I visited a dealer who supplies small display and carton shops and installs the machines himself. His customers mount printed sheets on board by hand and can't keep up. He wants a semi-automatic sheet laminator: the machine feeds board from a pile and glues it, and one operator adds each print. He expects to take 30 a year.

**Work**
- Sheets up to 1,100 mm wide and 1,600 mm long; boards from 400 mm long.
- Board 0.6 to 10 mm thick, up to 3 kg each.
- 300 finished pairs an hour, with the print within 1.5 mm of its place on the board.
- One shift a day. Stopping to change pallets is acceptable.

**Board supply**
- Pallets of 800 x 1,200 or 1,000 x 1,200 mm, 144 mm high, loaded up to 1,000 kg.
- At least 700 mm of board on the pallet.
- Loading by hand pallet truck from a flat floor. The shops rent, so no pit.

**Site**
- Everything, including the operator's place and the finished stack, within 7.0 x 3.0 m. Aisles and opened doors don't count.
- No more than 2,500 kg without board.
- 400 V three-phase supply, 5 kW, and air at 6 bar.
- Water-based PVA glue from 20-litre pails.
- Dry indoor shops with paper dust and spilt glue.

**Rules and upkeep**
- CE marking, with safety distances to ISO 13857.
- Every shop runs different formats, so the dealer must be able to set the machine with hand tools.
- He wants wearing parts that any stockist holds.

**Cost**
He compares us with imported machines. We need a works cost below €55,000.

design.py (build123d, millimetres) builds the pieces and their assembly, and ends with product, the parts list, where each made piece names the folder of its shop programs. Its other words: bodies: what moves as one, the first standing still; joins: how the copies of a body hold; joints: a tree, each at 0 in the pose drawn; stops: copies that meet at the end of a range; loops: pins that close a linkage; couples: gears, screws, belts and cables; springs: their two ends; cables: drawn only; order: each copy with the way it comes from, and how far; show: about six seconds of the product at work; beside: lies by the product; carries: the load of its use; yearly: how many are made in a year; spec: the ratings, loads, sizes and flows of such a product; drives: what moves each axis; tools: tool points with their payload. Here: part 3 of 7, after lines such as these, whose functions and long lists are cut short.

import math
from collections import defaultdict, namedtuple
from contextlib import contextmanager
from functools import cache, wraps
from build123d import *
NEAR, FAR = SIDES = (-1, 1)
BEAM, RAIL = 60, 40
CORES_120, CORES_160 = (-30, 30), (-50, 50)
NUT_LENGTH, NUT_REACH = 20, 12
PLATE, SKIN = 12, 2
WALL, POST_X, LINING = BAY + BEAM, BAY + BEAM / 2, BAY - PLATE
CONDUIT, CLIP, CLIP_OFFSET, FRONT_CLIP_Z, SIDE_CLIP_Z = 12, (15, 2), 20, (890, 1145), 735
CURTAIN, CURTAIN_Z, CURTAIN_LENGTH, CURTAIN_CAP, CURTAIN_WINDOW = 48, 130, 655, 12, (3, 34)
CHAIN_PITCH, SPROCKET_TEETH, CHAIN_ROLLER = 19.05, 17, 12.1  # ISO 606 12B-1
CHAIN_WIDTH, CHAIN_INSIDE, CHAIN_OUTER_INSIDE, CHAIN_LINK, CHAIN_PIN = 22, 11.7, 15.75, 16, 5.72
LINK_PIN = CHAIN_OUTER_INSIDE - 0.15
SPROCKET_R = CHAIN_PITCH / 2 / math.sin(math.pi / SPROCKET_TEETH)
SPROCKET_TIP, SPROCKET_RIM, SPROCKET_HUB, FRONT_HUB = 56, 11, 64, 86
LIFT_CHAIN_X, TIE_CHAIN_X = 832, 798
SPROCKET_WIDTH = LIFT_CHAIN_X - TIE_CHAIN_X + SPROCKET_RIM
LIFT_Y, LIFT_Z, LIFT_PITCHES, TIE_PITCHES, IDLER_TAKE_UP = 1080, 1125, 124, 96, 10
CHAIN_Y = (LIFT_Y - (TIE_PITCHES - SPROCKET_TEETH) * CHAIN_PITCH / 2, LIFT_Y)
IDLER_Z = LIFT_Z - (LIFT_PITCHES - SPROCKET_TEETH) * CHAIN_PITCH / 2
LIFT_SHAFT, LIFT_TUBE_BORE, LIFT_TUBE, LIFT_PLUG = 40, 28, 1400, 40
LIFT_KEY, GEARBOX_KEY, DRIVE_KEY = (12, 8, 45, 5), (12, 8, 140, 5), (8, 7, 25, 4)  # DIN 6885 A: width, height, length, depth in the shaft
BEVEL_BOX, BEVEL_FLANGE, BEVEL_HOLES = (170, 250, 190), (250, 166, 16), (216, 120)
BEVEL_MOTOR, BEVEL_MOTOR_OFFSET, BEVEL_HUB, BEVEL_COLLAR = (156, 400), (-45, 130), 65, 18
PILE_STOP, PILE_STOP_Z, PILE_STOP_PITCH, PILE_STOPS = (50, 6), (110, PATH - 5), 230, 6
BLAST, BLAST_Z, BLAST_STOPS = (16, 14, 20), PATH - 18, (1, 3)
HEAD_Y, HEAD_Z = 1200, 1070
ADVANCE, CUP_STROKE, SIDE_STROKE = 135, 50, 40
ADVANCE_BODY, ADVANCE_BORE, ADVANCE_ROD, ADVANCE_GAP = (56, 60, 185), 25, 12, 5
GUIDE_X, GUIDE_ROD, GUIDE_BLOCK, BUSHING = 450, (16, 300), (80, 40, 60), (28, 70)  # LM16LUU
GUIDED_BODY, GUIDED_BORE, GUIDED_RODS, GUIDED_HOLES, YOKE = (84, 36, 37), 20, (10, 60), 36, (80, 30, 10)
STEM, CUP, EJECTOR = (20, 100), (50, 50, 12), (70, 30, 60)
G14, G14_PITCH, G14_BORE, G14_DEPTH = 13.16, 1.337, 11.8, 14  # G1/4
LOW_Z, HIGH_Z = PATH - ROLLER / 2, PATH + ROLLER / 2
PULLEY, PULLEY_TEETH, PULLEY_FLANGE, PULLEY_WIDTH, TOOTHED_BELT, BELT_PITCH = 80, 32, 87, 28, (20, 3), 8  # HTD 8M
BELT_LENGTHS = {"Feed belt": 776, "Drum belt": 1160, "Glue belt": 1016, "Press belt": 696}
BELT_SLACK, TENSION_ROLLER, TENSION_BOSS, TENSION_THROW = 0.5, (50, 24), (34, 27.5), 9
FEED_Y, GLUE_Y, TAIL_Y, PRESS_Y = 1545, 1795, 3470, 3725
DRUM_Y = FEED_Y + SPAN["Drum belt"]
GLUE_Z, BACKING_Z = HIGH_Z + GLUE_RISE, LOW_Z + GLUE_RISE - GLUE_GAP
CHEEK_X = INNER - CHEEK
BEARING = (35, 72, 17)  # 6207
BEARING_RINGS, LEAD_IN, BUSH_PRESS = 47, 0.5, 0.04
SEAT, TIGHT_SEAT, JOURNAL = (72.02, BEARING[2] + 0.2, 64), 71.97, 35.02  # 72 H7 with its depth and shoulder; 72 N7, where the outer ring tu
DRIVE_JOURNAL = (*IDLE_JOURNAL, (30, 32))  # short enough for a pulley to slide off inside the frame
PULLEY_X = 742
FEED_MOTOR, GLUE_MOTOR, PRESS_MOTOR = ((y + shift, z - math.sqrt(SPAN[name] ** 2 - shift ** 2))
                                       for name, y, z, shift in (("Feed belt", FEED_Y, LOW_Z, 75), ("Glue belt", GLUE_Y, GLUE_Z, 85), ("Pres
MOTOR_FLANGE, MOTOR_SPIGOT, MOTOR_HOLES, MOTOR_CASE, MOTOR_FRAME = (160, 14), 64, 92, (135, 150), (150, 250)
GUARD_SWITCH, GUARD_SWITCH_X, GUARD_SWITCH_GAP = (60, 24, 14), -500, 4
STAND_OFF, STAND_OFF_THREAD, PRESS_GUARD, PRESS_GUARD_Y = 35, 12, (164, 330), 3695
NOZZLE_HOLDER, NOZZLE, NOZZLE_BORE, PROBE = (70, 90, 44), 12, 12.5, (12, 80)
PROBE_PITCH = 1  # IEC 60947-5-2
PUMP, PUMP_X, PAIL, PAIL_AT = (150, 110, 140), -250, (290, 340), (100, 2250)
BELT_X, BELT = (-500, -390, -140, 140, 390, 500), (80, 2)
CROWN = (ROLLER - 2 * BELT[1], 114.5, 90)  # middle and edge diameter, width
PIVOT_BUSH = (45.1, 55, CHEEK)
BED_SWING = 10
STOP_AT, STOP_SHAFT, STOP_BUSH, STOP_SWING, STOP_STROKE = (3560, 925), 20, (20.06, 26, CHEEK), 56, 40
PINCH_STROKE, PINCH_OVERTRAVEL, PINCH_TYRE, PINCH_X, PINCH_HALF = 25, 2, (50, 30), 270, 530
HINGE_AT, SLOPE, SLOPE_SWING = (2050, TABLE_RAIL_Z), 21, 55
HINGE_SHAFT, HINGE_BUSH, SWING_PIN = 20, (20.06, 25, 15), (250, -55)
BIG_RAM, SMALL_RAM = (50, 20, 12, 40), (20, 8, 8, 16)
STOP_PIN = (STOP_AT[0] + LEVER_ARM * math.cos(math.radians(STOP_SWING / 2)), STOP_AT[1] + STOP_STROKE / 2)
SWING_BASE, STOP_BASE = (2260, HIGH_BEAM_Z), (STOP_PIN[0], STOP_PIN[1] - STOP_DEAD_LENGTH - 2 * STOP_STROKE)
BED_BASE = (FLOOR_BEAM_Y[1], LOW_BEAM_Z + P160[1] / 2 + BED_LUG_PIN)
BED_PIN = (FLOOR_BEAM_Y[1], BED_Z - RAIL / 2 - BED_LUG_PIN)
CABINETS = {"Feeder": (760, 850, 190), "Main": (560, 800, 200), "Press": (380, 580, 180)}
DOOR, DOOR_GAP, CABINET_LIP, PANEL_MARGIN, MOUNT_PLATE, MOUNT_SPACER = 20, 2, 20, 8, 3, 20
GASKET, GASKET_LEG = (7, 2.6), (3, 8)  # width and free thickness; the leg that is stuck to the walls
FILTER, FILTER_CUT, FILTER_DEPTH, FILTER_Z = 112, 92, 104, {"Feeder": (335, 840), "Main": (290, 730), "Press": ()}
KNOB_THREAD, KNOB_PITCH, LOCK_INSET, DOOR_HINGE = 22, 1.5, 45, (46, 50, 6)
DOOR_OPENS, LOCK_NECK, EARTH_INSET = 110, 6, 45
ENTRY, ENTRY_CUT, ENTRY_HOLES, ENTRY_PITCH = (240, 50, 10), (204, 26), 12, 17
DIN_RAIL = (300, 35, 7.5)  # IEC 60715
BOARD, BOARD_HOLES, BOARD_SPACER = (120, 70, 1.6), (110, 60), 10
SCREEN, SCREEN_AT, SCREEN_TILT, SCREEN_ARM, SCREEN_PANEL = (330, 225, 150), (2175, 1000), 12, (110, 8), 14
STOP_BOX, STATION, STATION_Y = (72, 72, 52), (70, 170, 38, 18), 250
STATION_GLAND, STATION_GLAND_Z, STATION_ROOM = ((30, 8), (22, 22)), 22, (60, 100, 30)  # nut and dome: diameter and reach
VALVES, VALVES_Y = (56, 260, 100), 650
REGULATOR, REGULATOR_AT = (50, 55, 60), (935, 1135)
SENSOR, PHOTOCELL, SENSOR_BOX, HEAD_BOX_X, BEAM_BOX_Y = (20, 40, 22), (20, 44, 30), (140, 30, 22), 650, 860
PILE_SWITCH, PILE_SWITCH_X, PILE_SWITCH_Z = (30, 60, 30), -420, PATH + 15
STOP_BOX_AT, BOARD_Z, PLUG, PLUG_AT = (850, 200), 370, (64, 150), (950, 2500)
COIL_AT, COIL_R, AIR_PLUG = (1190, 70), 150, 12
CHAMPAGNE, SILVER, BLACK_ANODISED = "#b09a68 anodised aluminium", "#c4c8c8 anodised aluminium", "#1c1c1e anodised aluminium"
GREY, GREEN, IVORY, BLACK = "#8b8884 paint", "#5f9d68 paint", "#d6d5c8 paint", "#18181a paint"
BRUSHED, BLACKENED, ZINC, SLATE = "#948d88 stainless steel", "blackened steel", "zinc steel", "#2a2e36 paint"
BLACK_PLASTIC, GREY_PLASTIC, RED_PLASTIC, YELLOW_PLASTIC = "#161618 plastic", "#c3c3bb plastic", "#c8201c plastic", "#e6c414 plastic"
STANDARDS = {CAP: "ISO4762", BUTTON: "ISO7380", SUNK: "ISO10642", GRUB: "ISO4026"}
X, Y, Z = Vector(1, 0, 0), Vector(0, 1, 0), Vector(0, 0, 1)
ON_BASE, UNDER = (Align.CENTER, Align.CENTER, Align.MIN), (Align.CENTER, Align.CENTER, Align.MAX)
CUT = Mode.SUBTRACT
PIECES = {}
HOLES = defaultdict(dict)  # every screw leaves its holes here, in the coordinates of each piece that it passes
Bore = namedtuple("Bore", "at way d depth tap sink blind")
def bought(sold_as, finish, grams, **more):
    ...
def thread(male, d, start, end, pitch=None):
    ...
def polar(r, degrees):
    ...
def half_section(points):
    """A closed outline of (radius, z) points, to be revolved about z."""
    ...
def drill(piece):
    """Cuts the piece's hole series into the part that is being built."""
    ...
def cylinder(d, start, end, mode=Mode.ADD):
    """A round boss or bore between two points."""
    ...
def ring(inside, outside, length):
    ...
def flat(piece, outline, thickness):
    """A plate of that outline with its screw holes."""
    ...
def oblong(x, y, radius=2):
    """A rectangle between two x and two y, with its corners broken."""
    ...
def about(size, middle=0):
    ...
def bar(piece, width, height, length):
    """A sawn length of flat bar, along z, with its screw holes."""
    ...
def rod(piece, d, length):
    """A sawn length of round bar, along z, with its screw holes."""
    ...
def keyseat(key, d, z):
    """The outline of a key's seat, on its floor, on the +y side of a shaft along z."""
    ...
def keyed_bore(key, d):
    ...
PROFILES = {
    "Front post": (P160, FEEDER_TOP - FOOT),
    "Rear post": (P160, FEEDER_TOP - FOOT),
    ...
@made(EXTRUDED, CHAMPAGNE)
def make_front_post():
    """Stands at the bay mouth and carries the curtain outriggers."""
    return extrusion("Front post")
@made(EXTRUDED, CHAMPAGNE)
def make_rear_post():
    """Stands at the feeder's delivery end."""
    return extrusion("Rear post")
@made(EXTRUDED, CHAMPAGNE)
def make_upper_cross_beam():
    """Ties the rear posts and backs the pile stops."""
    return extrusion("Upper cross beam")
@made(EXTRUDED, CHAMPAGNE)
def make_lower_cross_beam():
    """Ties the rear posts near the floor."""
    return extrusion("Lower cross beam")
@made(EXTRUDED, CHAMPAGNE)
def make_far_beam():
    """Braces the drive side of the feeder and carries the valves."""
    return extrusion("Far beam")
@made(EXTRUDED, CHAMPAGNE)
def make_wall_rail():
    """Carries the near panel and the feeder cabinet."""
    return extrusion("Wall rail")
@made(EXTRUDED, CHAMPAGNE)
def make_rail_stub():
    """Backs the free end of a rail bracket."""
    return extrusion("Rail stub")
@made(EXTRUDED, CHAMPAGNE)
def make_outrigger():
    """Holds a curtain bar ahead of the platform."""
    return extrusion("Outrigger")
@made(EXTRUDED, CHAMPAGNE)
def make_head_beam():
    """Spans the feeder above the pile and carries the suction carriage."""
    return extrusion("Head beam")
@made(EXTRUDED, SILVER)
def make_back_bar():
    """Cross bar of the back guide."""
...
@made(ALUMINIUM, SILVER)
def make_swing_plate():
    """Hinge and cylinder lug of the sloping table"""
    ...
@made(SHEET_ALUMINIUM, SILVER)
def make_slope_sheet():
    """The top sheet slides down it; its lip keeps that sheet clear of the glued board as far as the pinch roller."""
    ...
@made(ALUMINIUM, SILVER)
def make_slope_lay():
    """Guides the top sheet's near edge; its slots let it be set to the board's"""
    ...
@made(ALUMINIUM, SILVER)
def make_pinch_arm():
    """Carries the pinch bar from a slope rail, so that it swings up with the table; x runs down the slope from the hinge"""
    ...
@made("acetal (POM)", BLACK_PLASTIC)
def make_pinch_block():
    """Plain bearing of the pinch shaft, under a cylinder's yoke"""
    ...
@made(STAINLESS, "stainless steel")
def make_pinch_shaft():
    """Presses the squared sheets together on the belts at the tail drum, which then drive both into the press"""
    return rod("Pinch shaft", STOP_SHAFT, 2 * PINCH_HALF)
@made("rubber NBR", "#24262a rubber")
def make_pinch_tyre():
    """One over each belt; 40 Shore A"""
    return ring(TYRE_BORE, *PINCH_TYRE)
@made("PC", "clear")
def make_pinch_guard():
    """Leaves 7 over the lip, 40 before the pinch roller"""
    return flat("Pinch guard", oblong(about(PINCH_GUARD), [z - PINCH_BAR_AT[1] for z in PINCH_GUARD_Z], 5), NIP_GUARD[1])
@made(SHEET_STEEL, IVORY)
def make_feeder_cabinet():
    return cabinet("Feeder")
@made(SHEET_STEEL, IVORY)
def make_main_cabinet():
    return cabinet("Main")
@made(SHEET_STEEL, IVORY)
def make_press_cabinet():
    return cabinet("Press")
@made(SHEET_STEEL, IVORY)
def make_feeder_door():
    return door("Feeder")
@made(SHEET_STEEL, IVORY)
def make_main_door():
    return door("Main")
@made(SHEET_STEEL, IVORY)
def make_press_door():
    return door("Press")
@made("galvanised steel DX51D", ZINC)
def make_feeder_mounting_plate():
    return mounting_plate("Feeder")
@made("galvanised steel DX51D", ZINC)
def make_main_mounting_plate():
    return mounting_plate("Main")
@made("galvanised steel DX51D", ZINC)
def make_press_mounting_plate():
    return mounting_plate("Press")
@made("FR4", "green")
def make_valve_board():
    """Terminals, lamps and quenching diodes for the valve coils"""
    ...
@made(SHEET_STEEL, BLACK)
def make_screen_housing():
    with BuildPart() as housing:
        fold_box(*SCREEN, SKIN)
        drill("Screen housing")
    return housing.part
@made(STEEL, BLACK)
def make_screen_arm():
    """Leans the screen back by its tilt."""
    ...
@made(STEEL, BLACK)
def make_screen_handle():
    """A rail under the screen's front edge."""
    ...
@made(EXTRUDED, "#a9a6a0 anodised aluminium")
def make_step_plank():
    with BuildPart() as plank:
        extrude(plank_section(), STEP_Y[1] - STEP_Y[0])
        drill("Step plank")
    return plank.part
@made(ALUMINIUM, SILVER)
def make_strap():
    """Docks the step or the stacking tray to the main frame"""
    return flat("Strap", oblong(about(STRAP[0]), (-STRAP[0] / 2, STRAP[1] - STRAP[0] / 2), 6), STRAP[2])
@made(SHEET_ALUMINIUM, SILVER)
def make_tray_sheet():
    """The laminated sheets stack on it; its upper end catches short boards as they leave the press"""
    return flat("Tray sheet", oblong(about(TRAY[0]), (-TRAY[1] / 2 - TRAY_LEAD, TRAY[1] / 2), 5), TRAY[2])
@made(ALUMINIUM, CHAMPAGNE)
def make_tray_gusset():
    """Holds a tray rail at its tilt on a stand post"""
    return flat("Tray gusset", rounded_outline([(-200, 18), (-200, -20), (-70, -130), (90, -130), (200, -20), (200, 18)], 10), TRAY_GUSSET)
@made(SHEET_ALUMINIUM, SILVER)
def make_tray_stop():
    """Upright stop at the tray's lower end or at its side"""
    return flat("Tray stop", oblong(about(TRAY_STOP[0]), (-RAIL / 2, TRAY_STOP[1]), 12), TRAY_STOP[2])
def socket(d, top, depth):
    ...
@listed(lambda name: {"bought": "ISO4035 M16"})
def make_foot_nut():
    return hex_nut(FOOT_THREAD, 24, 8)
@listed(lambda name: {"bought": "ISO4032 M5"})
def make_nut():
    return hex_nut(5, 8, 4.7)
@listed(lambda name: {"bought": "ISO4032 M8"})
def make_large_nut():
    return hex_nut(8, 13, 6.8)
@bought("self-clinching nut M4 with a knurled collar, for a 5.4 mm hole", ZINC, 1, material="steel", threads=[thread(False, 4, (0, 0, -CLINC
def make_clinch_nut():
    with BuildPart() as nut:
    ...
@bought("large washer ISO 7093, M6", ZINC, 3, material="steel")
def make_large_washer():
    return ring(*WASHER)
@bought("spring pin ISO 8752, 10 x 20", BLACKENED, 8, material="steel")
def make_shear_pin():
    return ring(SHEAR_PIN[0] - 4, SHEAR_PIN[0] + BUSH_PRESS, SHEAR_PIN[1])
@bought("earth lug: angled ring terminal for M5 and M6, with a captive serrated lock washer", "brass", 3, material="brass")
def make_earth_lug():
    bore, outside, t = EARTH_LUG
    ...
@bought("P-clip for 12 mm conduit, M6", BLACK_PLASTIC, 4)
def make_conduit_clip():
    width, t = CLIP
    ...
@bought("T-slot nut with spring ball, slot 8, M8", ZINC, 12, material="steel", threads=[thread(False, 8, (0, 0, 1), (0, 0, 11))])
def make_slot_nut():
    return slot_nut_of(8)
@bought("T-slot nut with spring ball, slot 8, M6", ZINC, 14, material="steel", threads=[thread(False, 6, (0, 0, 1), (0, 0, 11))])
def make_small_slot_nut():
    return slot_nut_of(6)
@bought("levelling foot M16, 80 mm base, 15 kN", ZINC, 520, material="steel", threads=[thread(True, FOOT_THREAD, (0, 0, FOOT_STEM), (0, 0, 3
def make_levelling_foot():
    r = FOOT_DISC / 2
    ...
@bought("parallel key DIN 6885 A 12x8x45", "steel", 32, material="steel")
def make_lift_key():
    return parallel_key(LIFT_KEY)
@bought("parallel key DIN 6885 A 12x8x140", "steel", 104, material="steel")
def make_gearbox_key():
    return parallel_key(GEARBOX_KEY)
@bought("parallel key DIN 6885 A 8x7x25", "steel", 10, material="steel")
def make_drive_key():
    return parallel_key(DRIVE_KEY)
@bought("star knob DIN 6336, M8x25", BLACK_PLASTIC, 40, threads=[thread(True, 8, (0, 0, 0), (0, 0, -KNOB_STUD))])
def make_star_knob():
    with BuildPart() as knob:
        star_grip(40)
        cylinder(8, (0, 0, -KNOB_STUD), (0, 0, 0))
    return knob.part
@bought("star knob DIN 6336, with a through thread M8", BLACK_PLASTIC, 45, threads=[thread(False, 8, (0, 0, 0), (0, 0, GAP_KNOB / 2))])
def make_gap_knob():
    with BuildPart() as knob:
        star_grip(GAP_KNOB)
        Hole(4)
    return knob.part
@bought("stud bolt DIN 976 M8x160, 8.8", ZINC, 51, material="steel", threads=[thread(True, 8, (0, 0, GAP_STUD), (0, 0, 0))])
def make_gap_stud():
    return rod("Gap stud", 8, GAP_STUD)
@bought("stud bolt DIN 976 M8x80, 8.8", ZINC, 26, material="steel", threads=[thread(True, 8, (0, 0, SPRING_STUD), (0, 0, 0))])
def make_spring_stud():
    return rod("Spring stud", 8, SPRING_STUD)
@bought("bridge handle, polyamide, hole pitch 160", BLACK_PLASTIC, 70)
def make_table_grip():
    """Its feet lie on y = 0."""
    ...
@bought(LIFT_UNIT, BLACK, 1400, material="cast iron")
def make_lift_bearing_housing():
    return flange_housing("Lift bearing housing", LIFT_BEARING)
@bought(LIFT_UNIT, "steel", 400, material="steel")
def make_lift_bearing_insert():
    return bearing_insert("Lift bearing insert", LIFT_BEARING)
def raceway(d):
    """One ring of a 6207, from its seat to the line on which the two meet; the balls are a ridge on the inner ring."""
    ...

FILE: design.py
@bought("ball bearing 6207-2RS, 35 x 72 x 17", "steel", 200, material="steel")
def make_outer_ring():
    return raceway(BEARING[1])


@bought("ball bearing 6207-2RS, 35 x 72 x 17", "steel", 90, material="steel")
def make_inner_ring():
    return raceway(BEARING[0])


@bought("linear ball bushing LM16LUU", "steel", 145, material="steel")
def make_ball_bushing():
    return ring(GUIDE_ROD[0] + 0.04, *BUSHING)


@bought("hardened and ground shaft 16 h6 x 300, one end tapped M8", "chrome", 470, material="steel")
def make_carriage_rod():
    return rod("Carriage rod", *GUIDE_ROD)


def plain_bush(bore, outside, length):
    """Made oversize, for a press fit in a bore of the nominal size."""
    return ring(bore, outside + BUSH_PRESS, length)


@bought("sintered bronze bush 45 x 55 x 20", "bronze", 105, material="bronze")
def make_pivot_bush():
    return plain_bush(*PIVOT_BUSH)


@bought("sintered bronze bush 20 x 26 x 20", "bronze", 30, material="bronze")
def make_stop_bush():
    return plain_bush(*STOP_BUSH)


@bought("sintered bronze bush 20 x 25 x 15", "bronze", 20, material="bronze")
def make_hinge_bush():
    return plain_bush(*HINGE_BUSH)


# ---------------------------------------------------------------- Chains, belts and gear motors

def sprocket_rim():
    with BuildSketch() as rim:
        Circle(SPROCKET_TIP)
        with PolarLocations(SPROCKET_R + 3, SPROCKET_TEETH):
            SlotCenterToCenter(6, CHAIN_ROLLER + 0.3, mode=CUT)
    return rim.sketch


def two_rims(hub):
    """Adds the rims for a lift chain and a tie chain, on a hub of that diameter."""
    for z in about(LIFT_CHAIN_X - TIE_CHAIN_X):
        extrude(Pos(Z=z) * sprocket_rim(), SPROCKET_RIM / 2, both=True)
    cylinder(hub, *((0, 0, z) for z in about(SPROCKET_WIDTH)))


@bought("double simplex sprocket 12B-1, 17 teeth, bore 40, keyed", BLACKENED, 1450, material="steel")
def make_double_sprocket():
    with BuildPart() as sprocket:
        two_rims(SPROCKET_HUB)
        extrude(keyed_bore(LIFT_KEY, LIFT_SHAFT), SPROCKET_WIDTH, both=True, mode=CUT)
        drill("Double sprocket")
    return sprocket.part


@bought("double simplex sprocket 12B-1, 17 teeth, finish-bored 72 N7 from both sides", BLACKENED, 950, material="steel")
def make_front_sprocket():
    with BuildPart() as sprocket:
        two_rims(FRONT_HUB)
        Hole(SEAT[2] / 2)
        for s in SIDES:
            cylinder(TIGHT_SEAT, (0, 0, s * SPROCKET_WIDTH / 2), (0, 0, s * (SPROCKET_WIDTH / 2 - BEARING[2])), CUT)
    return sprocket.part


IDLER, IDLER_HUB = "idler sprocket 12B-1, 17 teeth, on a sealed ball bearing with a tapped boss", 32


@bought(IDLER, BLACKENED, 620, material="steel")
def make_idler_sprocket():
    with BuildPart() as sprocket:
        extrude(sprocket_rim(), SPROCKET_RIM / 2, both=True)
        Hole(IDLER_HUB / 2)
    return sprocket.part


@bought(IDLER, "steel", 120, material="steel")
def make_idler_boss():
    with BuildPart() as boss:
        cylinder(IDLER_HUB, (0, 0, -CHAIN_WIDTH / 2), (0, 0, WALL - LIFT_CHAIN_X))
        drill("Idler boss")
    return boss.part


def loop_outline(apart, inside, outside):
    """A closed band round two equal wheels, the first at the origin and the second along x."""
    with BuildSketch() as band:
        with Locations((apart / 2, 0)):
            SlotCenterToCenter(apart, 2 * outside)
            SlotCenterToCenter(apart, 2 * inside, mode=CUT)
    return band.sketch


def roller_chain(apart, anchored=False):
    """Link plates are drawn as two bands, with rollers along the free runs. The chain is drawn closed and at rest,
    so the run in which an anchor travels shows only its outer plates"""
    inside, outside = SPROCKET_R - CHAIN_LINK / 2, SPROCKET_R + CHAIN_LINK / 2
    with BuildPart() as chain:
        extrude(loop_outline(apart, inside, outside), CHAIN_WIDTH / 2, both=True)
        extrude(loop_outline(apart, inside - 1, SPROCKET_TIP + 0.02), CHAIN_INSIDE / 2, both=True, mode=CUT)
        with Locations((apart / 2, 0)):
            Box(apart - SPROCKET_TIP, 3 * outside, CHAIN_INSIDE, mode=CUT)
            if anchored:
                Box(apart - SPROCKET_TIP, 2 * outside, CHAIN_OUTER_INSIDE, align=(Align.CENTER, Align.MAX, Align.CENTER), mode=CUT)
        with Locations(*((apart / 2, s * SPROCKET_R) for s in SIDES[anchored:])), GridLocations(CHAIN_PITCH, 0, round(apart / CHAIN_PITCH) - 4, 1):
            Cylinder(CHAIN_ROLLER / 2, CHAIN_INSIDE)
    return chain.part


# Two connecting links and the anchor make up the loop's other three pitches
@bought(f"roller chain 12B-1, 29 kN, {LIFT_PITCHES - 3} links, open", BLACKENED, 2750, material="steel")
def make_lift_chain():
    return roller_chain(LIFT_Z - IDLER_Z, True)


@bought("connecting link 12B-1 with spring clip", BLACKENED, 3, material="steel")
def make_connecting_link():
    return rod("Connecting link", CHAIN_PIN, LINK_PIN)


@bought(f"roller chain 12B-1, 29 kN, {TIE_PITCHES} links, endless", BLACKENED, 2170, material="steel")
def make_tie_chain():
    return roller_chain(CHAIN_Y[1] - CHAIN_Y[0])


def finned_motor(d, length):
    """An IEC frame along z, with its ribs and fan cowl."""
    with BuildPart() as motor:
        with BuildSketch():
            Circle(d / 2 - 10)
            with PolarLocations(d / 2 - 8, 16):
                Rectangle(14, 4)
        extrude(amount=0.7 * length)
        cylinder(d, (0, 0, 0.7 * length), (0, 0, length))
        with Locations((0, -d / 2, 0.3 * length)):
            Box(80, 70, 80)
    return motor.part


LIFT_MOTOR = "helical-bevel gear motor 400 V 1.1 kW, 150:1, 9.3 rpm, 820 N m, hollow shaft 40, with spring-applied brake"


@bought(LIFT_MOTOR, SLATE, 50000, material="cast iron")
def make_lift_gear_motor():
    width, height, depth = BEVEL_BOX
    bottom = BEVEL_FLANGE[1] / 2 - height
    with BuildPart() as unit:
        extrude(oblong(about(BEVEL_FLANGE[0]), about(BEVEL_FLANGE[1]), 12), BEVEL_FLANGE[2], dir=Z)
        extrude(oblong(about(width), (bottom, BEVEL_FLANGE[1] / 2), 30), depth, dir=Z)
        add(Plane((BEVEL_MOTOR_OFFSET[0], bottom, BEVEL_MOTOR_OFFSET[1]), x_dir=Z, z_dir=-Y).location * Rot(Z=180) * finned_motor(*BEVEL_MOTOR))
        cylinder(BEVEL_HUB, (0, 0, 0), (0, 0, depth), CUT)
        drill("Lift gear motor")
    return unit.part


@bought(LIFT_MOTOR, "steel", 3000, material="steel")
def make_lift_motor_output():
    with BuildPart() as hollow:
        Cylinder(BEVEL_HUB / 2, BEVEL_BOX[2] + BEVEL_COLLAR, align=ON_BASE)
        extrude(keyed_bore(LIFT_KEY, LIFT_SHAFT), BEVEL_BOX[2] + BEVEL_COLLAR, dir=Z, mode=CUT)
        drill("Lift motor output")
    return hollow.part


def roller_motor(piece):
    with BuildPart() as unit:
        cylinder(MOTOR_SPIGOT - 0.05, (0, 0, -4), (0, 0, 0))
        Cylinder(MOTOR_FLANGE[0] / 2, MOTOR_FLANGE[1], align=ON_BASE)
        extrude(oblong(about(MOTOR_CASE[0]), about(MOTOR_CASE[0]), 45), MOTOR_FLANGE[1] + MOTOR_CASE[1], dir=Z)
        add(Pos(Z=MOTOR_FLANGE[1] + MOTOR_CASE[1]) * finned_motor(*MOTOR_FRAME))
        cylinder(DRIVE_JOURNAL[-1][0], (0, 0, -4), (0, 0, 40), CUT)
        drill(piece)
    return unit.part


def motor_shaft():
    d = DRIVE_JOURNAL[-1][0]
    with BuildPart() as shaft:
        cylinder(d, (0, 0, CHEEK_X - PULLEY_X - PULLEY_WIDTH / 2), (0, 0, 38))
        extrude(keyseat(DRIVE_KEY, d, CHEEK_X - PULLEY_X), DRIVE_KEY[1], mode=CUT)
    return shaft.part


FEED_UNIT, ROLLER_UNIT = "helical gear motor 400 V 0.55 kW, 11:1, 130 rpm, 38 N m", "helical gear motor 400 V 0.75 kW, 11:1, 130 rpm, 53 N m"


@bought(FEED_UNIT, SLATE, 15000, material="aluminium")
def make_feed_gear_motor():
    return roller_motor("Feed gear motor")


@bought(FEED_UNIT, "steel", 500, material="steel")
def make_feed_motor_output():
    return motor_shaft()


@bought(ROLLER_UNIT, SLATE, 18000, material="aluminium")
def make_roller_gear_motor():
    return roller_motor("Roller gear motor")


@bought(ROLLER_UNIT, "steel", 500, material="steel")
def make_roller_motor_output():
    return motor_shaft()


@bought("toothed pulley HTD 8M-20, 32 teeth, bore 30, keyed", BLACKENED, 900, material="steel")
def make_toothed_pulley():
    with BuildPart() as pulley:
        with BuildSketch():
            Circle(PULLEY / 2)
            with PolarLocations(PULLEY / 2 - 0.8, PULLEY_TEETH, 180 / PULLEY_TEETH):
                Circle(2.5, mode=CUT)
        extrude(amount=PULLEY_WIDTH / 2, both=True)
        with Locations(*((0, 0, s * (PULLEY_WIDTH / 2 - 1)) for s in SIDES)):
            Cylinder(PULLEY_FLANGE / 2, 2)
        extrude(keyed_bore(DRIVE_KEY, DRIVE_JOURNAL[-1][0]), PULLEY_WIDTH, both=True, mode=CUT)
        drill("Toothed pulley")
    return pulley.part


TENSIONER = "belt tension roller 50 x 24, sealed, on an eccentric for M8"


@bought(TENSIONER, "steel", 150, material="steel")
def make_tension_roller():
    with BuildPart() as roller_ring:
        with Locations((0, 0, TENSION_BOSS[1] - TENSION_ROLLER[1])):
            add(ring(TENSION_BOSS[0], *TENSION_ROLLER))
    return roller_ring.part


@bought(TENSIONER, ZINC, 120, material="steel")
def make_tension_eccentric():
    return rod("Tension eccentric", *TENSION_BOSS)


def belt(start, end, r, width, thickness):
    with BuildPart() as band:
        extrude(loop_outline(math.dist(start, end), r, r + thickness), width / 2, both=True)
    return band.part


BELT_RUNS = {"Feed belt": (FEED_MOTOR, (FEED_Y, LOW_Z)), "Drum belt": ((FEED_Y, LOW_Z), (DRUM_Y, LOW_Z)),
             "Glue belt": (GLUE_MOTOR, (GLUE_Y, GLUE_Z)), "Press belt": (PRESS_MOTOR, (PRESS_Y, LOW_Z))}


def belt_name(piece):
    return f"toothed belt HTD {BELT_LENGTHS[piece]}-8M-20, high-torque grade"


@bought(belt_name("Feed belt"), "black rubber", 90, material="rubber")
def make_feed_belt():
    return belt(*BELT_RUNS["Feed belt"], PULLEY / 2, *TOOTHED_BELT)


@bought(belt_name("Drum belt"), "black rubber", 135, material="rubber")
def make_drum_belt():
    return belt(*BELT_RUNS["Drum belt"], PULLEY / 2, *TOOTHED_BELT)


@bought(belt_name("Glue belt"), "black rubber", 120, material="rubber")
def make_glue_belt():
    return belt(*BELT_RUNS["Glue belt"], PULLEY / 2, *TOOTHED_BELT)


@bought(belt_name("Press belt"), "black rubber", 80, material="rubber")
def make_press_belt():
    return belt(*BELT_RUNS["Press belt"], PULLEY / 2, *TOOTHED_BELT)


@bought("polyurethane conveyor belt 80 x 2 x 3310, with a flush plastic lacing", "#22262a rubber", 620, material="rubber")
def make_sheet_belt():
    return belt((DRUM_Y, 0), (TAIL_Y, 0), CROWN[0] / 2, *BELT)


# ---------------------------------------------------------------- Pneumatics and glue supply

PISTON, END_WALL = 16, 10
ADVANCE_UNIT = "pneumatic cylinder, bore 25, stroke 135, direct mounting, cushioned, with reed switches"
CUP_UNIT = "guided pneumatic cylinder, bore 20, stroke 50, ball bushings, with reed switches"
SIDE_UNIT = "guided pneumatic cylinder, bore 20, stroke 40, ball bushings"
PINCH_UNIT = "guided pneumatic cylinder, bore 20, stroke 25, ball bushings"


@bought(ADVANCE_UNIT, BLACK_ANODISED, 800, material="aluminium")
def make_advance_cylinder():
    with BuildPart() as body:
        extrude(oblong(about(ADVANCE_BODY[0]), about(ADVANCE_BODY[1]), 3), ADVANCE_BODY[2], dir=Z)
        cylinder(ADVANCE_BORE, (0, 0, END_WALL), (0, 0, END_WALL + PISTON + ADVANCE), CUT)
        cylinder(ADVANCE_ROD, (0, 0, END_WALL), (0, 0, ADVANCE_BODY[2]), CUT)
        drill("Advance cylinder")
    return body.part


@bought(ADVANCE_UNIT, "chrome", 170, material="steel")
def make_advance_piston():
    with BuildPart() as piston:
        cylinder(ADVANCE_BORE, (0, 0, END_WALL), (0, 0, END_WALL + PISTON))
        cylinder(ADVANCE_ROD, (0, 0, END_WALL), (0, 0, ADVANCE_BODY[2] + ADVANCE_GAP))
        drill("Advance piston")
    return piston.part


YOKE_GAP = 3


def guided_body(piece, stroke):
    """z = 0 is its front face; the yoke moves out along +z."""
    width, thickness, dead = GUIDED_BODY
    with BuildPart() as body:
        extrude(oblong(about(width), about(thickness), 3), dead + stroke, dir=-Z)
        cylinder(GUIDED_BORE, (0, 0, -END_WALL), (0, 0, -END_WALL - PISTON - stroke), CUT)
        cylinder(GUIDED_RODS[0], (0, 0, 0), (0, 0, -END_WALL), CUT)
        with GridLocations(GUIDED_RODS[1], 0, 2, 1):
            Hole(GUIDED_RODS[0] / 2)
        drill(piece)
    return body.part


def guided_yoke(piece, stroke):
    rear = -END_WALL - PISTON - stroke
    with BuildPart() as yoke:
        with Locations((0, 0, YOKE_GAP)):
            Box(*YOKE, align=ON_BASE)
        for x in (-GUIDED_RODS[1] / 2, 0, GUIDED_RODS[1] / 2):
            cylinder(GUIDED_RODS[0], (x, 0, YOKE_GAP), (x, 0, rear))
        cylinder(GUIDED_BORE, (0, 0, rear), (0, 0, rear + PISTON))
        drill(piece)
    return yoke.part


@bought(CUP_UNIT, BLACK_ANODISED, 520, material="aluminium")
def make_cup_cylinder():
    return guided_body("Cup cylinder", CUP_STROKE)


@bought(CUP_UNIT, "steel", 300, material="steel")
def make_cup_yoke():
    return guided_yoke("Cup yoke", CUP_STROKE)


@bought(SIDE_UNIT, SILVER, 460, material="aluminium")
def make_side_cylinder():
    return guided_body("Side cylinder", SIDE_STROKE)


@bought(SIDE_UNIT, "steel", 280, material="steel")
def make_side_yoke():
    return guided_yoke("Side yoke", SIDE_STROKE)


@bought(PINCH_UNIT, SILVER, 360, material="aluminium")
def make_pinch_cylinder():
    return guided_body("Pinch cylinder", PINCH_STROKE)


@bought(PINCH_UNIT, "steel", 240, material="steel")
def make_pinch_yoke():
    return guided_yoke("Pinch yoke", PINCH_STROKE)


def turned(point, centre, degrees):
    """A (y, z) point after a turn about a parallel to x."""
    arm = (Vector(point) - Vector(centre)).rotate(Axis.Z, degrees)
    return centre[0] + arm.X, centre[1] + arm.Y


SWING_EYE = turned((HINGE_AT[0] + SWING_PIN[0], HINGE_AT[1] + SWING_PIN[1]), HINGE_AT, -SLOPE)
Ram = namedtuple("Ram", "size base eye length travel")


def ram(size, base, eye, pivot, swing):
    """A cylinder between two pins, and how far its rod goes while the link swings."""
    length = math.dist(base, eye)
    return Ram(size, base, eye, length, math.dist(base, turned(eye, pivot, swing)) - length)


RAMS = {"Swing": ram(BIG_RAM, SWING_BASE, SWING_EYE, HINGE_AT, SLOPE_SWING),
        "Bed": ram(BIG_RAM, BED_BASE, BED_PIN, (DRUM_Y, LOW_Z), BED_SWING),
        "Stop": ram(SMALL_RAM, STOP_BASE, STOP_PIN, STOP_AT, -STOP_SWING)}


def eye_outline(size, way):
    """The eye at either end of a cylinder, in the plane square to its pin, with its neck toward way."""
    pin = size[2]
    with BuildSketch(Plane.YZ) as eye:
        Circle(1.25 * pin)
        with Locations((0, way * pin)):
            Rectangle(1.7 * pin, 2 * pin)
        Circle(pin / 2 + 0.03, mode=CUT)
    return eye.sketch


def barrel(name):
    """Along z from its base pin."""
    (bore, rod_d, pin, width), travel = RAMS[name].size, abs(RAMS[name].travel)
    floor = 2 * pin + END_WALL
    top = floor + PISTON + travel
    with BuildPart() as body:
        extrude(eye_outline(RAMS[name].size, 1), width / 2 - 0.2, both=True)
        cylinder(bore + 6, (0, 0, 2 * pin), (0, 0, top + bore / 2))
        cylinder(bore, (0, 0, floor), (0, 0, top), CUT)
        cylinder(rod_d, (0, 0, top), (0, 0, top + bore / 2), CUT)
    return body.part


def piston_rod(name):
    """Along -z from its eye, which is screwed on and locked by a nut; turning it sets where the link comes to rest."""
    (bore, rod_d, pin, width), _, _, length, travel = RAMS[name]
    piston = 2 * pin + END_WALL - min(travel, 0) - length
    with BuildPart() as part:
        extrude(eye_outline(RAMS[name].size, -1), width / 2 - 0.2, both=True)
        cylinder(rod_d, (0, 0, -2 * pin), (0, 0, piston))
        add(socket(1.2 * rod_d + 2, -2 * pin - 4, rod_d / 2))
        cylinder(bore, (0, 0, piston), (0, 0, piston + PISTON))
    return part.part


def sold_as(name):
    options = {"Swing": "ISO 15552, with reed switches and pilot check valves", "Bed": "ISO 15552, with reed switches, pilot check valves and a spring-applied rod lock", "Stop": "ISO 6432"}
    return f"pneumatic cylinder, bore {RAMS[name].size[0]}, stroke {abs(RAMS[name].travel):.0f}, rear eye and adjustable rod eye, {options[name]}"


@bought(sold_as("Swing"), SILVER, 1500, material="aluminium")
def make_swing_barrel():
    return barrel("Swing")


@bought(sold_as("Swing"), "chrome", 1200, material="steel")
def make_swing_rod():
    return piston_rod("Swing")


@bought(sold_as("Bed"), SILVER, 1450, material="aluminium")
def make_bed_barrel():
    return barrel("Bed")


@bought(sold_as("Bed"), "chrome", 1300, material="steel")
def make_bed_rod():
    return piston_rod("Bed")


@bought(sold_as("Stop"), SILVER, 120, material="aluminium")
def make_stop_barrel():
    return barrel("Stop")


@bought(sold_as("Stop"), "chrome", 70, material="steel")
def make_stop_rod():
    return piston_rod("Stop")


PIN_THREAD = {BIG_RAM: 16, SMALL_RAM: 11}


def shoulder_screw(size):
    _, _, pin, width = size
    with BuildPart() as screw:
        cylinder(pin - 2, (0, 0, -PIN_THREAD[size]), (0, 0, 0))
        cylinder(pin, (0, 0, 0), (0, 0, width))
        cylinder(1.5 * pin, (0, 0, width), (0, 0, width + 0.7 * pin))
        add(socket(pin / 2, width + 0.7 * pin, 0.4 * pin), mode=CUT)
    return screw.part


@bought("shoulder screw ISO 7379, 12 x 40, M10", BLACKENED, 55, material="steel", threads=[thread(True, 10, (0, 0, 0), (0, 0, -PIN_THREAD[BIG_RAM]))])
def make_large_pin():
    return shoulder_screw(BIG_RAM)

@bought("shoulder screw ISO 7379, 8 x 16, M6", BLACKENED, 13, material="steel", threads=[thread(True, 6, (0, 0, 0), (0, 0, -PIN_THREAD[SMALL_RAM]))])
def make_small_pin():
    return shoulder_screw(SMALL_RAM)


NIPPLE, CUP_NAME = 10, "bellows suction cup 50 mm with foam lip, G1/4"


@bought(CUP_NAME, "black rubber", 45, material="aluminium", threads=[thread(True, G14, (0, 0, NIPPLE), (0, 0, 0), G14_PITCH)])
def make_suction_cup():
    r, low = CUP[0] / 2, CUP[2] - CUP[1]
    with BuildPart() as cup:
        revolve(half_section([(3, NIPPLE), (G14 / 2, NIPPLE), (G14 / 2, 0), (11, 0), (11, -12), (14, -14), (r - 1, -22), (r - 1, -25), (15, -30), (r - 1, low), (12, low), (3, -14)]), Axis.Z)
    return cup.part


@bought(CUP_NAME, "#e8641c foam", 3, material="foam")
def make_cup_lip():
    return ring(CUP[0] / 2, CUP[0], CUP[2])


@bought("vacuum ejector, two stages, 6 bar, with two silencers, G1/4", BLACK_PLASTIC, 310, material="aluminium", threads=[thread(True, G14, (0, 0, 0), (0, 0, -NIPPLE), G14_PITCH)])
def make_ejector():
    length, _, height = EJECTOR
    with BuildPart() as ejector:
        with Locations((-length / 6, 0)):
            Box(*EJECTOR, align=ON_BASE)
        for z in (0.27 * height, 0.7 * height):
            cylinder(18, (0, 0, z), (length / 3 + 25, 0, z))
            cylinder(15, (0, 0, z), (length / 3 + 75, 0, z))
        cylinder(11, (-length / 2, 0, height), (-length / 2, 0, height + 8))
        cylinder(G14, (0, 0, 0), (0, 0, -NIPPLE))
        cylinder(6, (0, 0, height / 4), (0, 0, -NIPPLE), CUT)
    return ejector.part


@bought("air nozzle M6 with two push-in ports", "brass", 25, material="brass", threads=[thread(True, 6, (0, 0, 0), (0, 0, -PILE_STOP[1]))])
def make_blast_nozzle():
    """Blows the top boards apart."""
    with BuildPart() as nozzle:
        Box(*BLAST, align=ON_BASE)
        cylinder(6, (0, 0, 0), (0, 0, -PILE_STOP[1]))
        cylinder(1.5, (0, 0, BLAST[2] / 2), (0, 0, -PILE_STOP[1]), CUT)
    return nozzle.part


@bought("valve terminal 24 V, 1 W a coil: five 5/2, two 5/3 and three 3/2 valves, with dump valve and one regulator plate", GREY_PLASTIC, 2100)
def make_valve_terminal():
    with BuildPart() as terminal:
        Box(*VALVES, align=UNDER)
        with Locations((0, 0, -VALVES[2])), GridLocations(0, 22, 1, 10):
            Box(VALVES[0], 2, 60, mode=CUT)
        drill("Valve terminal")
    return terminal.part


@bought("filter-regulator G1/2 with gauge, 6 bar", GREY_PLASTIC, 650)
def make_regulator():
    """z points away from the wall that it hangs on."""
    width, height, depth = REGULATOR
    with BuildPart() as regulator:
        Box(*REGULATOR, align=ON_BASE)
        cylinder(width - 8, (0, 0, depth / 2), (0, -height / 2 - 80, depth / 2))
        cylinder(width - 16, (0, 0, depth / 2), (0, height / 2 + 35, depth / 2))
        cylinder(40, (0, 0, depth), (0, 0, depth + 18))
        drill("Regulator")
    return regulator.part


@bought("air-driven diaphragm pump 1/2 inch, polypropylene, for PVA glue", GREY_PLASTIC, 2300)
def make_glue_pump():
    length, width, height = PUMP
    with BuildPart() as pump:
        Box(length + 60, BEAM, 8, align=ON_BASE)
        Box(length / 3, BEAM, height, align=ON_BASE)
        cylinder(width, (-length / 2, 0, height / 2), (length / 2, 0, height / 2))
        drill("Glue pump")
    return pump.part


@bought("tank outlet M22 x 1.5 with flat seal and 16 mm hose tail, polypropylene", GREY_PLASTIC, 15, threads=[thread(True, KNOB_THREAD, (0, 0, 0), (0, 0, -12), KNOB_PITCH)])
def make_drain():
    with BuildPart() as outlet:
        revolve(half_section([(6.5, 1.5), (15, 1.5), (16, 0), (KNOB_THREAD / 2, 0), (KNOB_THREAD / 2, -12), (8, -12), (8, -36), (6.5, -36)]), Axis.Z)
    return outlet.part


@bought("pail of PVA glue, 20 litres", "white plastic", 22000, prop=True)
def make_glue_pail():
    r, height = PAIL[0] / 2, PAIL[1]
    with BuildPart() as pail:
        revolve(half_section([(0, 0), (r - 15, 0), (r - 4, height - 15), (r, height - 15), (r, height), (0, height)]), Axis.Z)
    return pail.part


# ---------------------------------------------------------------- Sensors, buttons and switchgear

CURTAIN_SET = "safety light curtain type 4, 600 mm, 24 V, sender and receiver"


def curtain_bar(piece, side):
    length = CURTAIN_LENGTH - CURTAIN_CAP
    with BuildPart() as housing:
        extrude(oblong(about(CURTAIN), about(CURTAIN), 6), length, dir=Z)
        with Locations((-side * CURTAIN / 2, 0)):
            Box(2 * CURTAIN_WINDOW[0], CURTAIN_WINDOW[1], length, align=ON_BASE, mode=CUT)
        drill(piece)
    return housing.part


@bought(CURTAIN_SET, "#e6c414 paint", 1300, material="aluminium")
def make_curtain_sender():
    return curtain_bar("Curtain sender", NEAR)


@bought(CURTAIN_SET, "#e6c414 paint", 1300, material="aluminium")
def make_curtain_receiver():
    return curtain_bar("Curtain receiver", FAR)


@bought(CURTAIN_SET, BLACK_PLASTIC, 80)
def make_curtain_window():
    return bar("Curtain window", *CURTAIN_WINDOW, CURTAIN_LENGTH - CURTAIN_CAP)


@bought(CURTAIN_SET, BLACK_PLASTIC, 30)
def make_curtain_cap():
    return flat("Curtain cap", oblong(about(CURTAIN), about(CURTAIN), 6), CURTAIN_CAP)


@bought("inductive safety sensor 24 V, two channels, PL d, block form, range 8 mm", YELLOW_PLASTIC, 60)
def make_limit_sensor():
    return flat("Limit sensor", oblong(about(SENSOR[0]), about(SENSOR[1]), 3), SENSOR[2])


@bought("safety position switch with plunger, two positive-opening contacts, 24 V", YELLOW_PLASTIC, 70)
def make_pile_switch():
    """Cuts the lift before an overrun pile reaches the head beam."""
    with BuildPart() as switch:
        extrude(oblong(about(PILE_SWITCH[0]), about(PILE_SWITCH[1]), 3), PILE_SWITCH[2], dir=Z)
        cylinder(10, (0, 0, PILE_SWITCH[2] / 2), (0, PILE_SWITCH_Z - HEAD_Z - CORES_160[0], PILE_SWITCH[2] / 2))
        drill("Pile switch")
    return switch.part


@bought("coded magnetic safety switch 24 V, two channels, range 10 mm", YELLOW_PLASTIC, 45)
def make_guard_switch():
    return flat("Guard switch", oblong(about(GUARD_SWITCH[0]), about(GUARD_SWITCH[1]), 3), GUARD_SWITCH[2])


@bought("coded magnetic actuator for a safety switch", YELLOW_PLASTIC, 35)
def make_guard_magnet():
    return flat("Guard magnet", oblong(about(GUARD_SWITCH[0]), about(GUARD_SWITCH[2]), 3), GUARD_SWITCH[1])


@bought("photocell 24 V, diffuse, with background suppression", "#1f4f9c plastic", 35)
def make_photocell():
    return flat("Photocell", oblong(about(PHOTOCELL[0]), about(PHOTOCELL[1]), 3), PHOTOCELL[2])


@bought("sensor distribution box 24 V, six M8 sockets", BLACK_PLASTIC, 120)
def make_sensor_box():
    return flat("Sensor box", oblong(about(SENSOR_BOX[0]), about(SENSOR_BOX[1]), 4), SENSOR_BOX[2])


@bought("mains plug IEC 60309, 400 V 16 A, five poles", RED_PLASTIC, 190)
def make_mains_plug():
    r, length = PLUG[0] / 2, PLUG[1]
    with BuildPart() as plug:
        revolve(half_section([(0, 0), (12, 0), (r - 8, 30), (r, 60), (r, length - 40), (r - 4, length - 40), (r - 4, length), (0, length)]), Axis.Z)
    return plug.part


@bought("air coupling plug for a 12 mm hose", "brass", 70, material="brass")
def make_air_plug():
    with BuildPart() as plug:
        revolve(half_section([(4, 0), (10, 0), (10, 22), (AIR_PLUG, 22), (AIR_PLUG, 36), (6, 36), (6, 56), (4, 56)]), Axis.Z)
    return plug.part


@bought("capacitive level probe M12 x 1, 24 V", "stainless steel", 35, threads=[thread(True, PROBE[0], (0, 0, PROBE[1]), (0, 0, 0), PROBE_PITCH)])
def make_level_probe():
    return rod("Level probe", *PROBE)


NECK = 14
KNOB_MALE, KNOB_FEMALE = (thread(male, KNOB_THREAD, (0, 0, 0), (0, 0, -NECK), KNOB_PITCH) for male in (True, False))


def operator(head):
    """A 22 mm panel operator: z = 0 lies on the panel, and the head is (radius, z) points above it."""
    with BuildPart() as part:
        revolve(half_section([(0, -NECK), (KNOB_THREAD / 2, -NECK), (KNOB_THREAD / 2, 0), *head, (0, head[-1][1])]), Axis.Z)
    return part.part


@bought("emergency stop button 22 mm, mushroom 40", RED_PLASTIC, 45, threads=[KNOB_MALE])
def make_stop_button():
    return operator([(15, 0), (15, 8), (11, 10), (11, 18), (20, 20), (20, 27), (16, 32), (8, 34)])


@bought("reset button 22 mm, lit", "#1f5fae plastic", 30, threads=[KNOB_MALE])
def make_reset_button():
    return operator([(16, 0), (16, 8), (13, 10), (12, 14)])


@bought("push button 22 mm, flush", "#2c8a3c plastic", 25, threads=[KNOB_MALE])
def make_start_button():
    return operator([(15, 0), (15, 8), (12, 10)])


@bought("lockable isolator handle 22 mm", YELLOW_PLASTIC, 70, threads=[KNOB_MALE])
def make_isolator_handle():
    with BuildPart() as handle:
        add(operator([(26, 0), (26, 14), (24, 16)]))
        extrude(oblong(about(66), about(66), 6), 4, dir=Z)
        Box(12, 56, 32, align=ON_BASE)
    return handle.part


def behind_panel(width, height, depth):
    with BuildPart() as block:
        Box(width, height, depth, align=UNDER)
        Cylinder(KNOB_THREAD / 2, NECK, align=UNDER, mode=CUT)
    return block.part


@bought("contact block with ring nut M22, two contacts, 24 V 2 A", BLACK_PLASTIC, 30, threads=[KNOB_FEMALE])
def make_contact_block():
    return behind_panel(30, 40, 45)


@bought("main isolator switch, four poles, 400 V 25 A", BLACK_PLASTIC, 190, threads=[KNOB_FEMALE])
def make_isolator():
    return behind_panel(55, 65, 60)


def button_box(piece, width, length, height):
    with BuildPart() as box:
        extrude(oblong(about(width), about(length), 8), height, dir=-Z)
        Cylinder(KNOB_THREAD / 2, STATION[3], align=UNDER, mode=CUT)
        drill(piece)
    return box.part


@bought("stop button box with two contacts", YELLOW_PLASTIC, 160, threads=[KNOB_FEMALE])
def make_stop_box():
    return button_box("Stop box", *STOP_BOX)


STATION_NAME = "control station with stop and lift contacts"


@bought(STATION_NAME, "#d5dade plastic", 260)
def make_station_base():
    width, length, height, _ = STATION
    with BuildPart() as base:
        extrude(oblong(about(width), about(length), 8), height, dir=Z)
        for d, reach in STATION_GLAND:
            cylinder(d, (0, -length / 2, STATION_GLAND_Z), (0, -length / 2 - reach, STATION_GLAND_Z))
        cylinder(CONDUIT + 0.4, (0, 0, STATION_GLAND_Z), (0, -length, STATION_GLAND_Z), CUT)
        with Locations((0, 0, height)):
            Box(*STATION_ROOM, align=UNDER, mode=CUT)
        drill("Station base")
    return base.part


@bought(STATION_NAME, "#3c5560 plastic", 120, threads=[KNOB_FEMALE])
def make_station_lid():
    return button_box("Station lid", *STATION[:2], STATION[3])


@bought("cable gland M22 x 1.5", BLACK_PLASTIC, 12, threads=[KNOB_MALE])
def make_cable_gland():
    with BuildPart() as gland:
        add(operator([(14, 0), (14, 5), (12, 5), (13, 18), (9, 24)]))
        Hole(6.25)
    return gland.part


@bought("lock nut M22 x 1.5", BLACK_PLASTIC, 3, threads=[thread(False, KNOB_THREAD, (0, 0, 0), (0, 0, -6), KNOB_PITCH)])
def make_gland_nut():
    with BuildPart() as nut:
        add(socket(27, 0, 6))
        Hole(KNOB_THREAD / 2)
    return nut.part


LOCK_NAME, HINGE_NAME, LOCK_SPINDLE = "quarter-turn cabinet lock M22, with detents", "cabinet hinge 46 x 50, die-cast, with a stop at 110 degrees", 12


@bought(LOCK_NAME, "chrome", 55, material="zinc", threads=[thread(True, KNOB_THREAD, (0, 0, LOCK_NECK), (0, 0, 0), KNOB_PITCH)])
def make_lock_barrel():
    """z = 0 lies on the door's inner face."""
    with BuildPart() as barrel_body:
        Cylinder(14, DOOR + DOOR_GAP, align=UNDER)
        Cylinder(KNOB_THREAD / 2, LOCK_NECK, align=ON_BASE)
        Hole(LOCK_SPINDLE / 2)
    return barrel_body.part


@bought(LOCK_NAME, ZINC, 40, material="steel")
def make_lock_cam():
    """Its ramped edges draw the door in on to the gasket."""
    reach = DOOR + DOOR_GAP
    half = [(9, -3), (9, -1.5), (4, 0)]
    with BuildPart() as cam:
        cylinder(LOCK_SPINDLE, (0, 0, -reach - 3), (0, 0, LOCK_NECK))
        with BuildSketch(Plane((-9, 0, -reach), x_dir=Y, z_dir=X)):
            Polygon(*half, *((-u, v) for u, v in half[::-1]), align=None)
        extrude(amount=LOCK_INSET + 1)
        add(socket(7, LOCK_NECK, 6), mode=CUT)
    return cam.part


@bought("bezel nut M22 x 1.5", "chrome", 6, material="zinc", threads=[thread(False, KNOB_THREAD, (0, 0, 0), (0, 0, LOCK_NECK - SKIN), KNOB_PITCH)])
def make_lock_bezel():
    return ring(KNOB_THREAD, 28, LOCK_NECK - SKIN)


def hinge_leaf(piece, side):
    """The pin runs along y, on the leaves' upper face. The box's leaf, on -x, has the outer knuckles and the stops."""
    width, height, t = DOOR_HINGE
    outer, middle = [(s * height / 2, s * height / 5) for s in SIDES], [about(0.4 * height)]
    own, other = (outer, middle) if side < 0 else (middle, outer)
    with BuildPart() as leaf:
        with Locations((side * (width + 2) / 4, 0)):
            Box(width / 2 - 1, height, t, align=ON_BASE)
        for start, end in other:
            cylinder(10.4, (0, start, t), (0, end, t), CUT)
        for start, end in own:
            cylinder(10, (0, start, t), (0, end, t))
            if side < 0:
                reach, rise = polar(11, DOOR_OPENS)
                extrude(Pos(Y=start) * half_section([(0, t), (reach, t + rise), (-11, t)]), abs(end - start), dir=(0, end - start, 0))
        cylinder(4, (0, -height / 2, t), (0, height / 2, t), Mode.ADD if side < 0 else CUT)
        drill(piece)
    return leaf.part


@bought(HINGE_NAME, IVORY, 25, material="zinc")
def make_box_leaf():
    return hinge_leaf("Box leaf", -1)


@bought(HINGE_NAME, IVORY, 20, material="zinc")
def make_door_leaf():
    return hinge_leaf("Door leaf", 1)


def gasket(unit):
    """An angle strip round the box's mouth; z = 0 lies on the rim, and the lip takes the place of its leg on +x."""
    (width, height, _), (leg, reach) = CABINETS[unit], GASKET_LEG
    with BuildPart() as seal:
        with BuildSketch():
            Rectangle(width, height)
            Rectangle(width - 2 * GASKET[0], height - 2 * GASKET[0], mode=CUT)
        extrude(amount=GASKET[1])
        with BuildSketch():
            Rectangle(width - 2 * SKIN, height - 2 * SKIN)
            with Locations((leg, 0)):
                Rectangle(width - 2 * SKIN, height - 2 * (SKIN + leg), mode=CUT)
        extrude(amount=-reach)
    return seal.part


def gasket_name(unit):
    return f"self-adhesive EPDM door seal, angle section, {2 * sum(CABINETS[unit][:2])} long"


@bought(gasket_name("Feeder"), "black rubber", 110, material="rubber")
def make_feeder_gasket():
    return gasket("Feeder")


@bought(gasket_name("Main"), "black rubber", 95, material="rubber")
def make_main_gasket():
    return gasket("Main")


@bought(gasket_name("Press"), "black rubber", 65, material="rubber")
def make_press_gasket():
    return gasket("Press")


@bought("filter fan 24 V 3 W, cut-out 92 x 92", "#b4b0a2 plastic", 240)
def make_filter_fan():
    with BuildPart() as fan:
        extrude(oblong(about(FILTER), about(FILTER), 3), 6, dir=Z)
        Box(FILTER_CUT - 1, FILTER_CUT - 1, 30, align=UNDER)
        with GridLocations(0, 11, 1, 8):
            Box(FILTER_CUT - 10, 6, 4 * NECK + 10, mode=CUT)
        drill("Filter fan")
    return fan.part


@bought("cable entry plate with twelve strain-relieved grommets", "#55585a plastic", 110)
def make_entry_plate():
    with BuildPart() as plate:
        extrude(oblong(about(ENTRY[0]), about(ENTRY[1]), 6), ENTRY[2], dir=Z)
        with GridLocations(ENTRY_PITCH, 0, ENTRY_HOLES, 1):
            Hole(6.5)
        drill("Entry plate")
    return plate.part


@bought("touch screen 12 inch, 24 V 15 W", "#101014 plastic", 1700)
def make_touch_screen():
    width, height, _ = SCREEN
    with BuildPart() as screen:
        extrude(oblong(about(width), about(height), 5), SCREEN_PANEL, dir=Z)
        Box(width - 2 * SKIN, height - 4 * SKIN, 40, align=UNDER)
        with Locations((0, 0, SCREEN_PANEL)):
            Box(width - 60, height - 50, 3, mode=CUT)
        drill("Touch screen")
    return screen.part


@bought("top-hat rail 35 x 7.5 x 300", ZINC, 100, material="steel")
def make_hat_rail():
    length, width, height = DIN_RAIL
    half = [(13.5, 0), (13.5, height - 1), (width / 2, height - 1), (width / 2, height), (12.5, height), (12.5, 1)]
    with BuildPart() as rail:
        with BuildSketch(Plane.YZ):
            Polygon(*half, *((-u, v) for u, v in half[::-1]), align=None)
        extrude(amount=length / 2, both=True)
        drill("Hat rail")
    return rail.part


# Width, height and depth of what clips on the rails
DEVICES = {"Breaker": (54, 85, 70), "Contactor": (45, 80, 90), "Safety relay": (45, 100, 110), "Power supply": (60, 125, 115), "Controller": (110, 100, 75),
           "Signal module": (45, 100, 75), "Terminal strip": (110, 55, 45), "Lift inverter": (80, 175, 130), "Roller inverter": (70, 140, 125),
           "Brake resistor": (60, 170, 70)}


def rail_device(name):
    """A housing with a clip for the rail, and a step with terminal screws above and below its front."""
    width, height, depth = DEVICES[name]
    _, rail, top = DIN_RAIL
    half = [(rail / 2, top), (rail / 2, top - 1), (rail / 2 - 2, top - 1), (rail / 2 - 2, 4), (height / 2, 4), (height / 2, depth - 18), (height / 2 - 16, depth - 18), (height / 2 - 16, depth)]
    with BuildPart() as device:
        with BuildSketch(Plane.YZ):
            Polygon(*half, *((-u, v) for u, v in half[::-1]), align=None)
        extrude(amount=width / 2, both=True)
        with Locations((0, 0, depth - 18)), GridLocations(14, height - 16, int(width // 16), 2):
            Cylinder(3, 8, mode=CUT)
    return device.part


@bought("circuit breaker, three poles, 400 V C10, with rail clip", GREY_PLASTIC, 340)
def make_breaker():
    return rail_device("Breaker")


@bought("contactor, three poles, 400 V 18 A, coil 24 V, with rail clip", "#55585a plastic", 420)
def make_contactor():
    return rail_device("Contactor")


@bought("configurable safety relay, 24 V, twelve two-channel inputs, with rail clip", YELLOW_PLASTIC, 300)
def make_safety_relay():
    return rail_device("Safety relay")


@bought("power supply 230 V to 24 V 5 A, short-circuit proof, with rail clip", "aluminium", 600)
def make_power_supply():
    return rail_device("Power supply")


@bought("programmable controller 24 V, with rail clip", "#3a3e44 plastic", 450)
def make_controller():
    return rail_device("Controller")


@bought("signal module 24 V, 16 inputs, 16 outputs 0.5 A, with rail clip", "#3a3e44 plastic", 190)
def make_signal_module():
    return rail_device("Signal module")


@bought("terminal strip, 18 ways with earth, 400 V 32 A, with rail clip", GREY_PLASTIC, 220)
def make_terminal_strip():
    return rail_device("Terminal strip")


@bought("braking resistor 400 ohm 300 W in a guard, with thermal switch, with rail clip", ZINC, 900)
def make_brake_resistor():
    """Takes what the lift gives back while it lowers a pile: at most about 0.5 kW for 18 s, as a short-time load."""
    return rail_device("Brake resistor")


@bought("frequency inverter 400 V 1.5 kW, 4.1 A, with brake chopper and safe torque off, with rail clip", "#2c2f33 plastic", 1500)
def make_lift_inverter():
    return rail_device("Lift inverter")


@bought("frequency inverter 400 V 0.75 kW, 2.3 A, with safe torque off, with rail clip", "#2c2f33 plastic", 1100)
def make_roller_inverter():
    return rail_device("Roller inverter")


def hexagon_spacer(piece, d, flats, length, stud):
    with BuildPart() as spacer:
        add(socket(flats, length, length))
        cylinder(d, (0, 0, 0), (0, 0, -stud))
        drill(piece)
    return spacer.part


@bought("hexagon spacer M3 x 10, male and female", "brass", 2, material="brass", threads=[thread(True, 3, (0, 0, 0), (0, 0, -MOUNT_PLATE))])
def make_board_spacer():
    return hexagon_spacer("Board spacer", 3, 5.5, BOARD_SPACER, MOUNT_PLATE)


@bought("hexagon spacer M6 x 35, male and female", ZINC, 23, material="steel", threads=[thread(True, 6, (0, 0, 0), (0, 0, -STAND_OFF_THREAD))])
def make_stand_off():
    return hexagon_spacer("Stand off", 6, 10, STAND_OFF, STAND_OFF_THREAD)


@bought("hexagon spacer M8 x 20, male and female", ZINC, 22, material="steel", threads=[thread(True, 8, (0, 0, 0), (0, 0, -SKIN - NUT_REACH))])
def make_plate_spacer():
    """Hangs a cabinet, and then takes a screw of its mounting plate."""
    return hexagon_spacer("Plate spacer", 8, 13, MOUNT_SPACER, SKIN + NUT_REACH)


# ---------------------------------------------------------------- Placing, fastening and the order of assembly

# Set screws, studs, shoulder screws and the screws of all moving pieces go in with medium thread locker.

PLACES, PLACE, BODY = defaultdict(list), {}, {}
JOINS, JOINTS, STOPS, COUPLES, LOOPS, SPRINGS, BESIDE = [], [], [], [], [], [], []
ORDER = []
BENCH = [ORDER]  # the list that takes the next step
KITS = defaultdict(list)  # nuts and feet that go into a profile or a sheet before it is fitted


def at(x, y, z, up=Z, right=X):
    return Plane((x, y, z), x_dir=right, z_dir=up).location


def across(x, y, z, right=Y):
    """For a piece whose z runs along +x."""
    return at(x, y, z, X, right)


def along(x, y, z):
    """For a piece whose z runs along +y."""
    return at(x, y, z, Y)


def outward(s, x, y, z):
    return at(s * x, y, z, s * X, s * Y)


def inward(s, x, y, z):
    return at(s * x, y, z, -s * X, -s * Y)


def on_side(s, x, thickness, y, z, right=Y):
    """For a plate whose inner face is x from the middle; both sides lie the same way round."""
    return across(x if s == FAR else -x - thickness, y, z, right)


def piece_of(copy):
    return copy.rpartition("-")[0]


def of(piece, s):
    """The near or the far one of a pair."""
    return f"{piece}-{1 if s == NEAR else 2}"


def new(piece, place, body="frame"):
    PLACES[piece].append(place)
    copy = f"{piece}-{len(PLACES[piece])}"
    PLACE[copy], BODY[copy] = place, body
    return copy


def step(copies, way, travel=80):
    return {"put": list(copies), "from": [round(v, 6) for v in way], "travel": travel}


def put(piece, place, way=Z, travel=80, body="frame"):
    copy = new(piece, place, body)
    BENCH[-1].append(step([copy], way, travel))
    return copy


def put_unit(parts, way, travel=80):
    """The parts of one bought unit, each as (piece, place, body)."""
    copies = [new(*part) for part in parts]
    BENCH[-1].append(step(copies, way, travel))
    return copies


def wind(piece, place, body="frame"):
    copy = new(piece, place, body)
    BENCH[-1].append({"put": [copy], "in_place": "wound"})
    return copy


@contextmanager
def bench(name, way=Z, travel=300, path=None):
    """What is put inside this block is built aside, and then fitted as one."""
    BENCH.append([])
    yield
    steps = BENCH.pop()
    ORDER.append({"group": name, "steps": steps})
    BENCH[-1].append({"put": [f"@{name}"], "path": path} if path else step([f"@{name}"], way, travel))


def inside(copy, point, way):
    back = PLACE[copy].inverse()
    start, ahead = ((back * Pos(p)).position for p in (point, point + way))
    return start, ahead - start


def hole(copy, point, way, d, depth, tap=False, sink=0, blind=False):
    start, run = inside(copy, Vector(point), way)
    ends = [tuple(round(v, 2) + 0 for v in p) for p in (start, start + run * depth)]
    key = (d, *(ends if blind or sink else sorted(ends)))
    HOLES[piece_of(copy)].setdefault(key, Bore(tuple(round(v, 4) for v in start), tuple(round(v, 7) for v in run), d, depth, tap, sink, blind))

def screw_of(kind, d, length):
    name = f"{kind} M{d}x{length}"
    PIECES[name] = {"bought": f"{STANDARDS[kind]} M{d}x{length}"}
    return name


def facing(point, up):
    return Plane(point, z_dir=up).location


def slot_nut(profile, d, point, way):
    axis = Plane(PLACE[profile]).z_dir
    nut = new("Slot nut" if d == 8 else "Small slot nut", at(*point, way, axis.cross(way)), BODY[profile])
    if not KITS[profile]:
        KITS[profile].append(step([], axis, PROFILES[piece_of(profile)][1] + NUT_LENGTH))
    KITS[profile][0]["put"].append(nut)
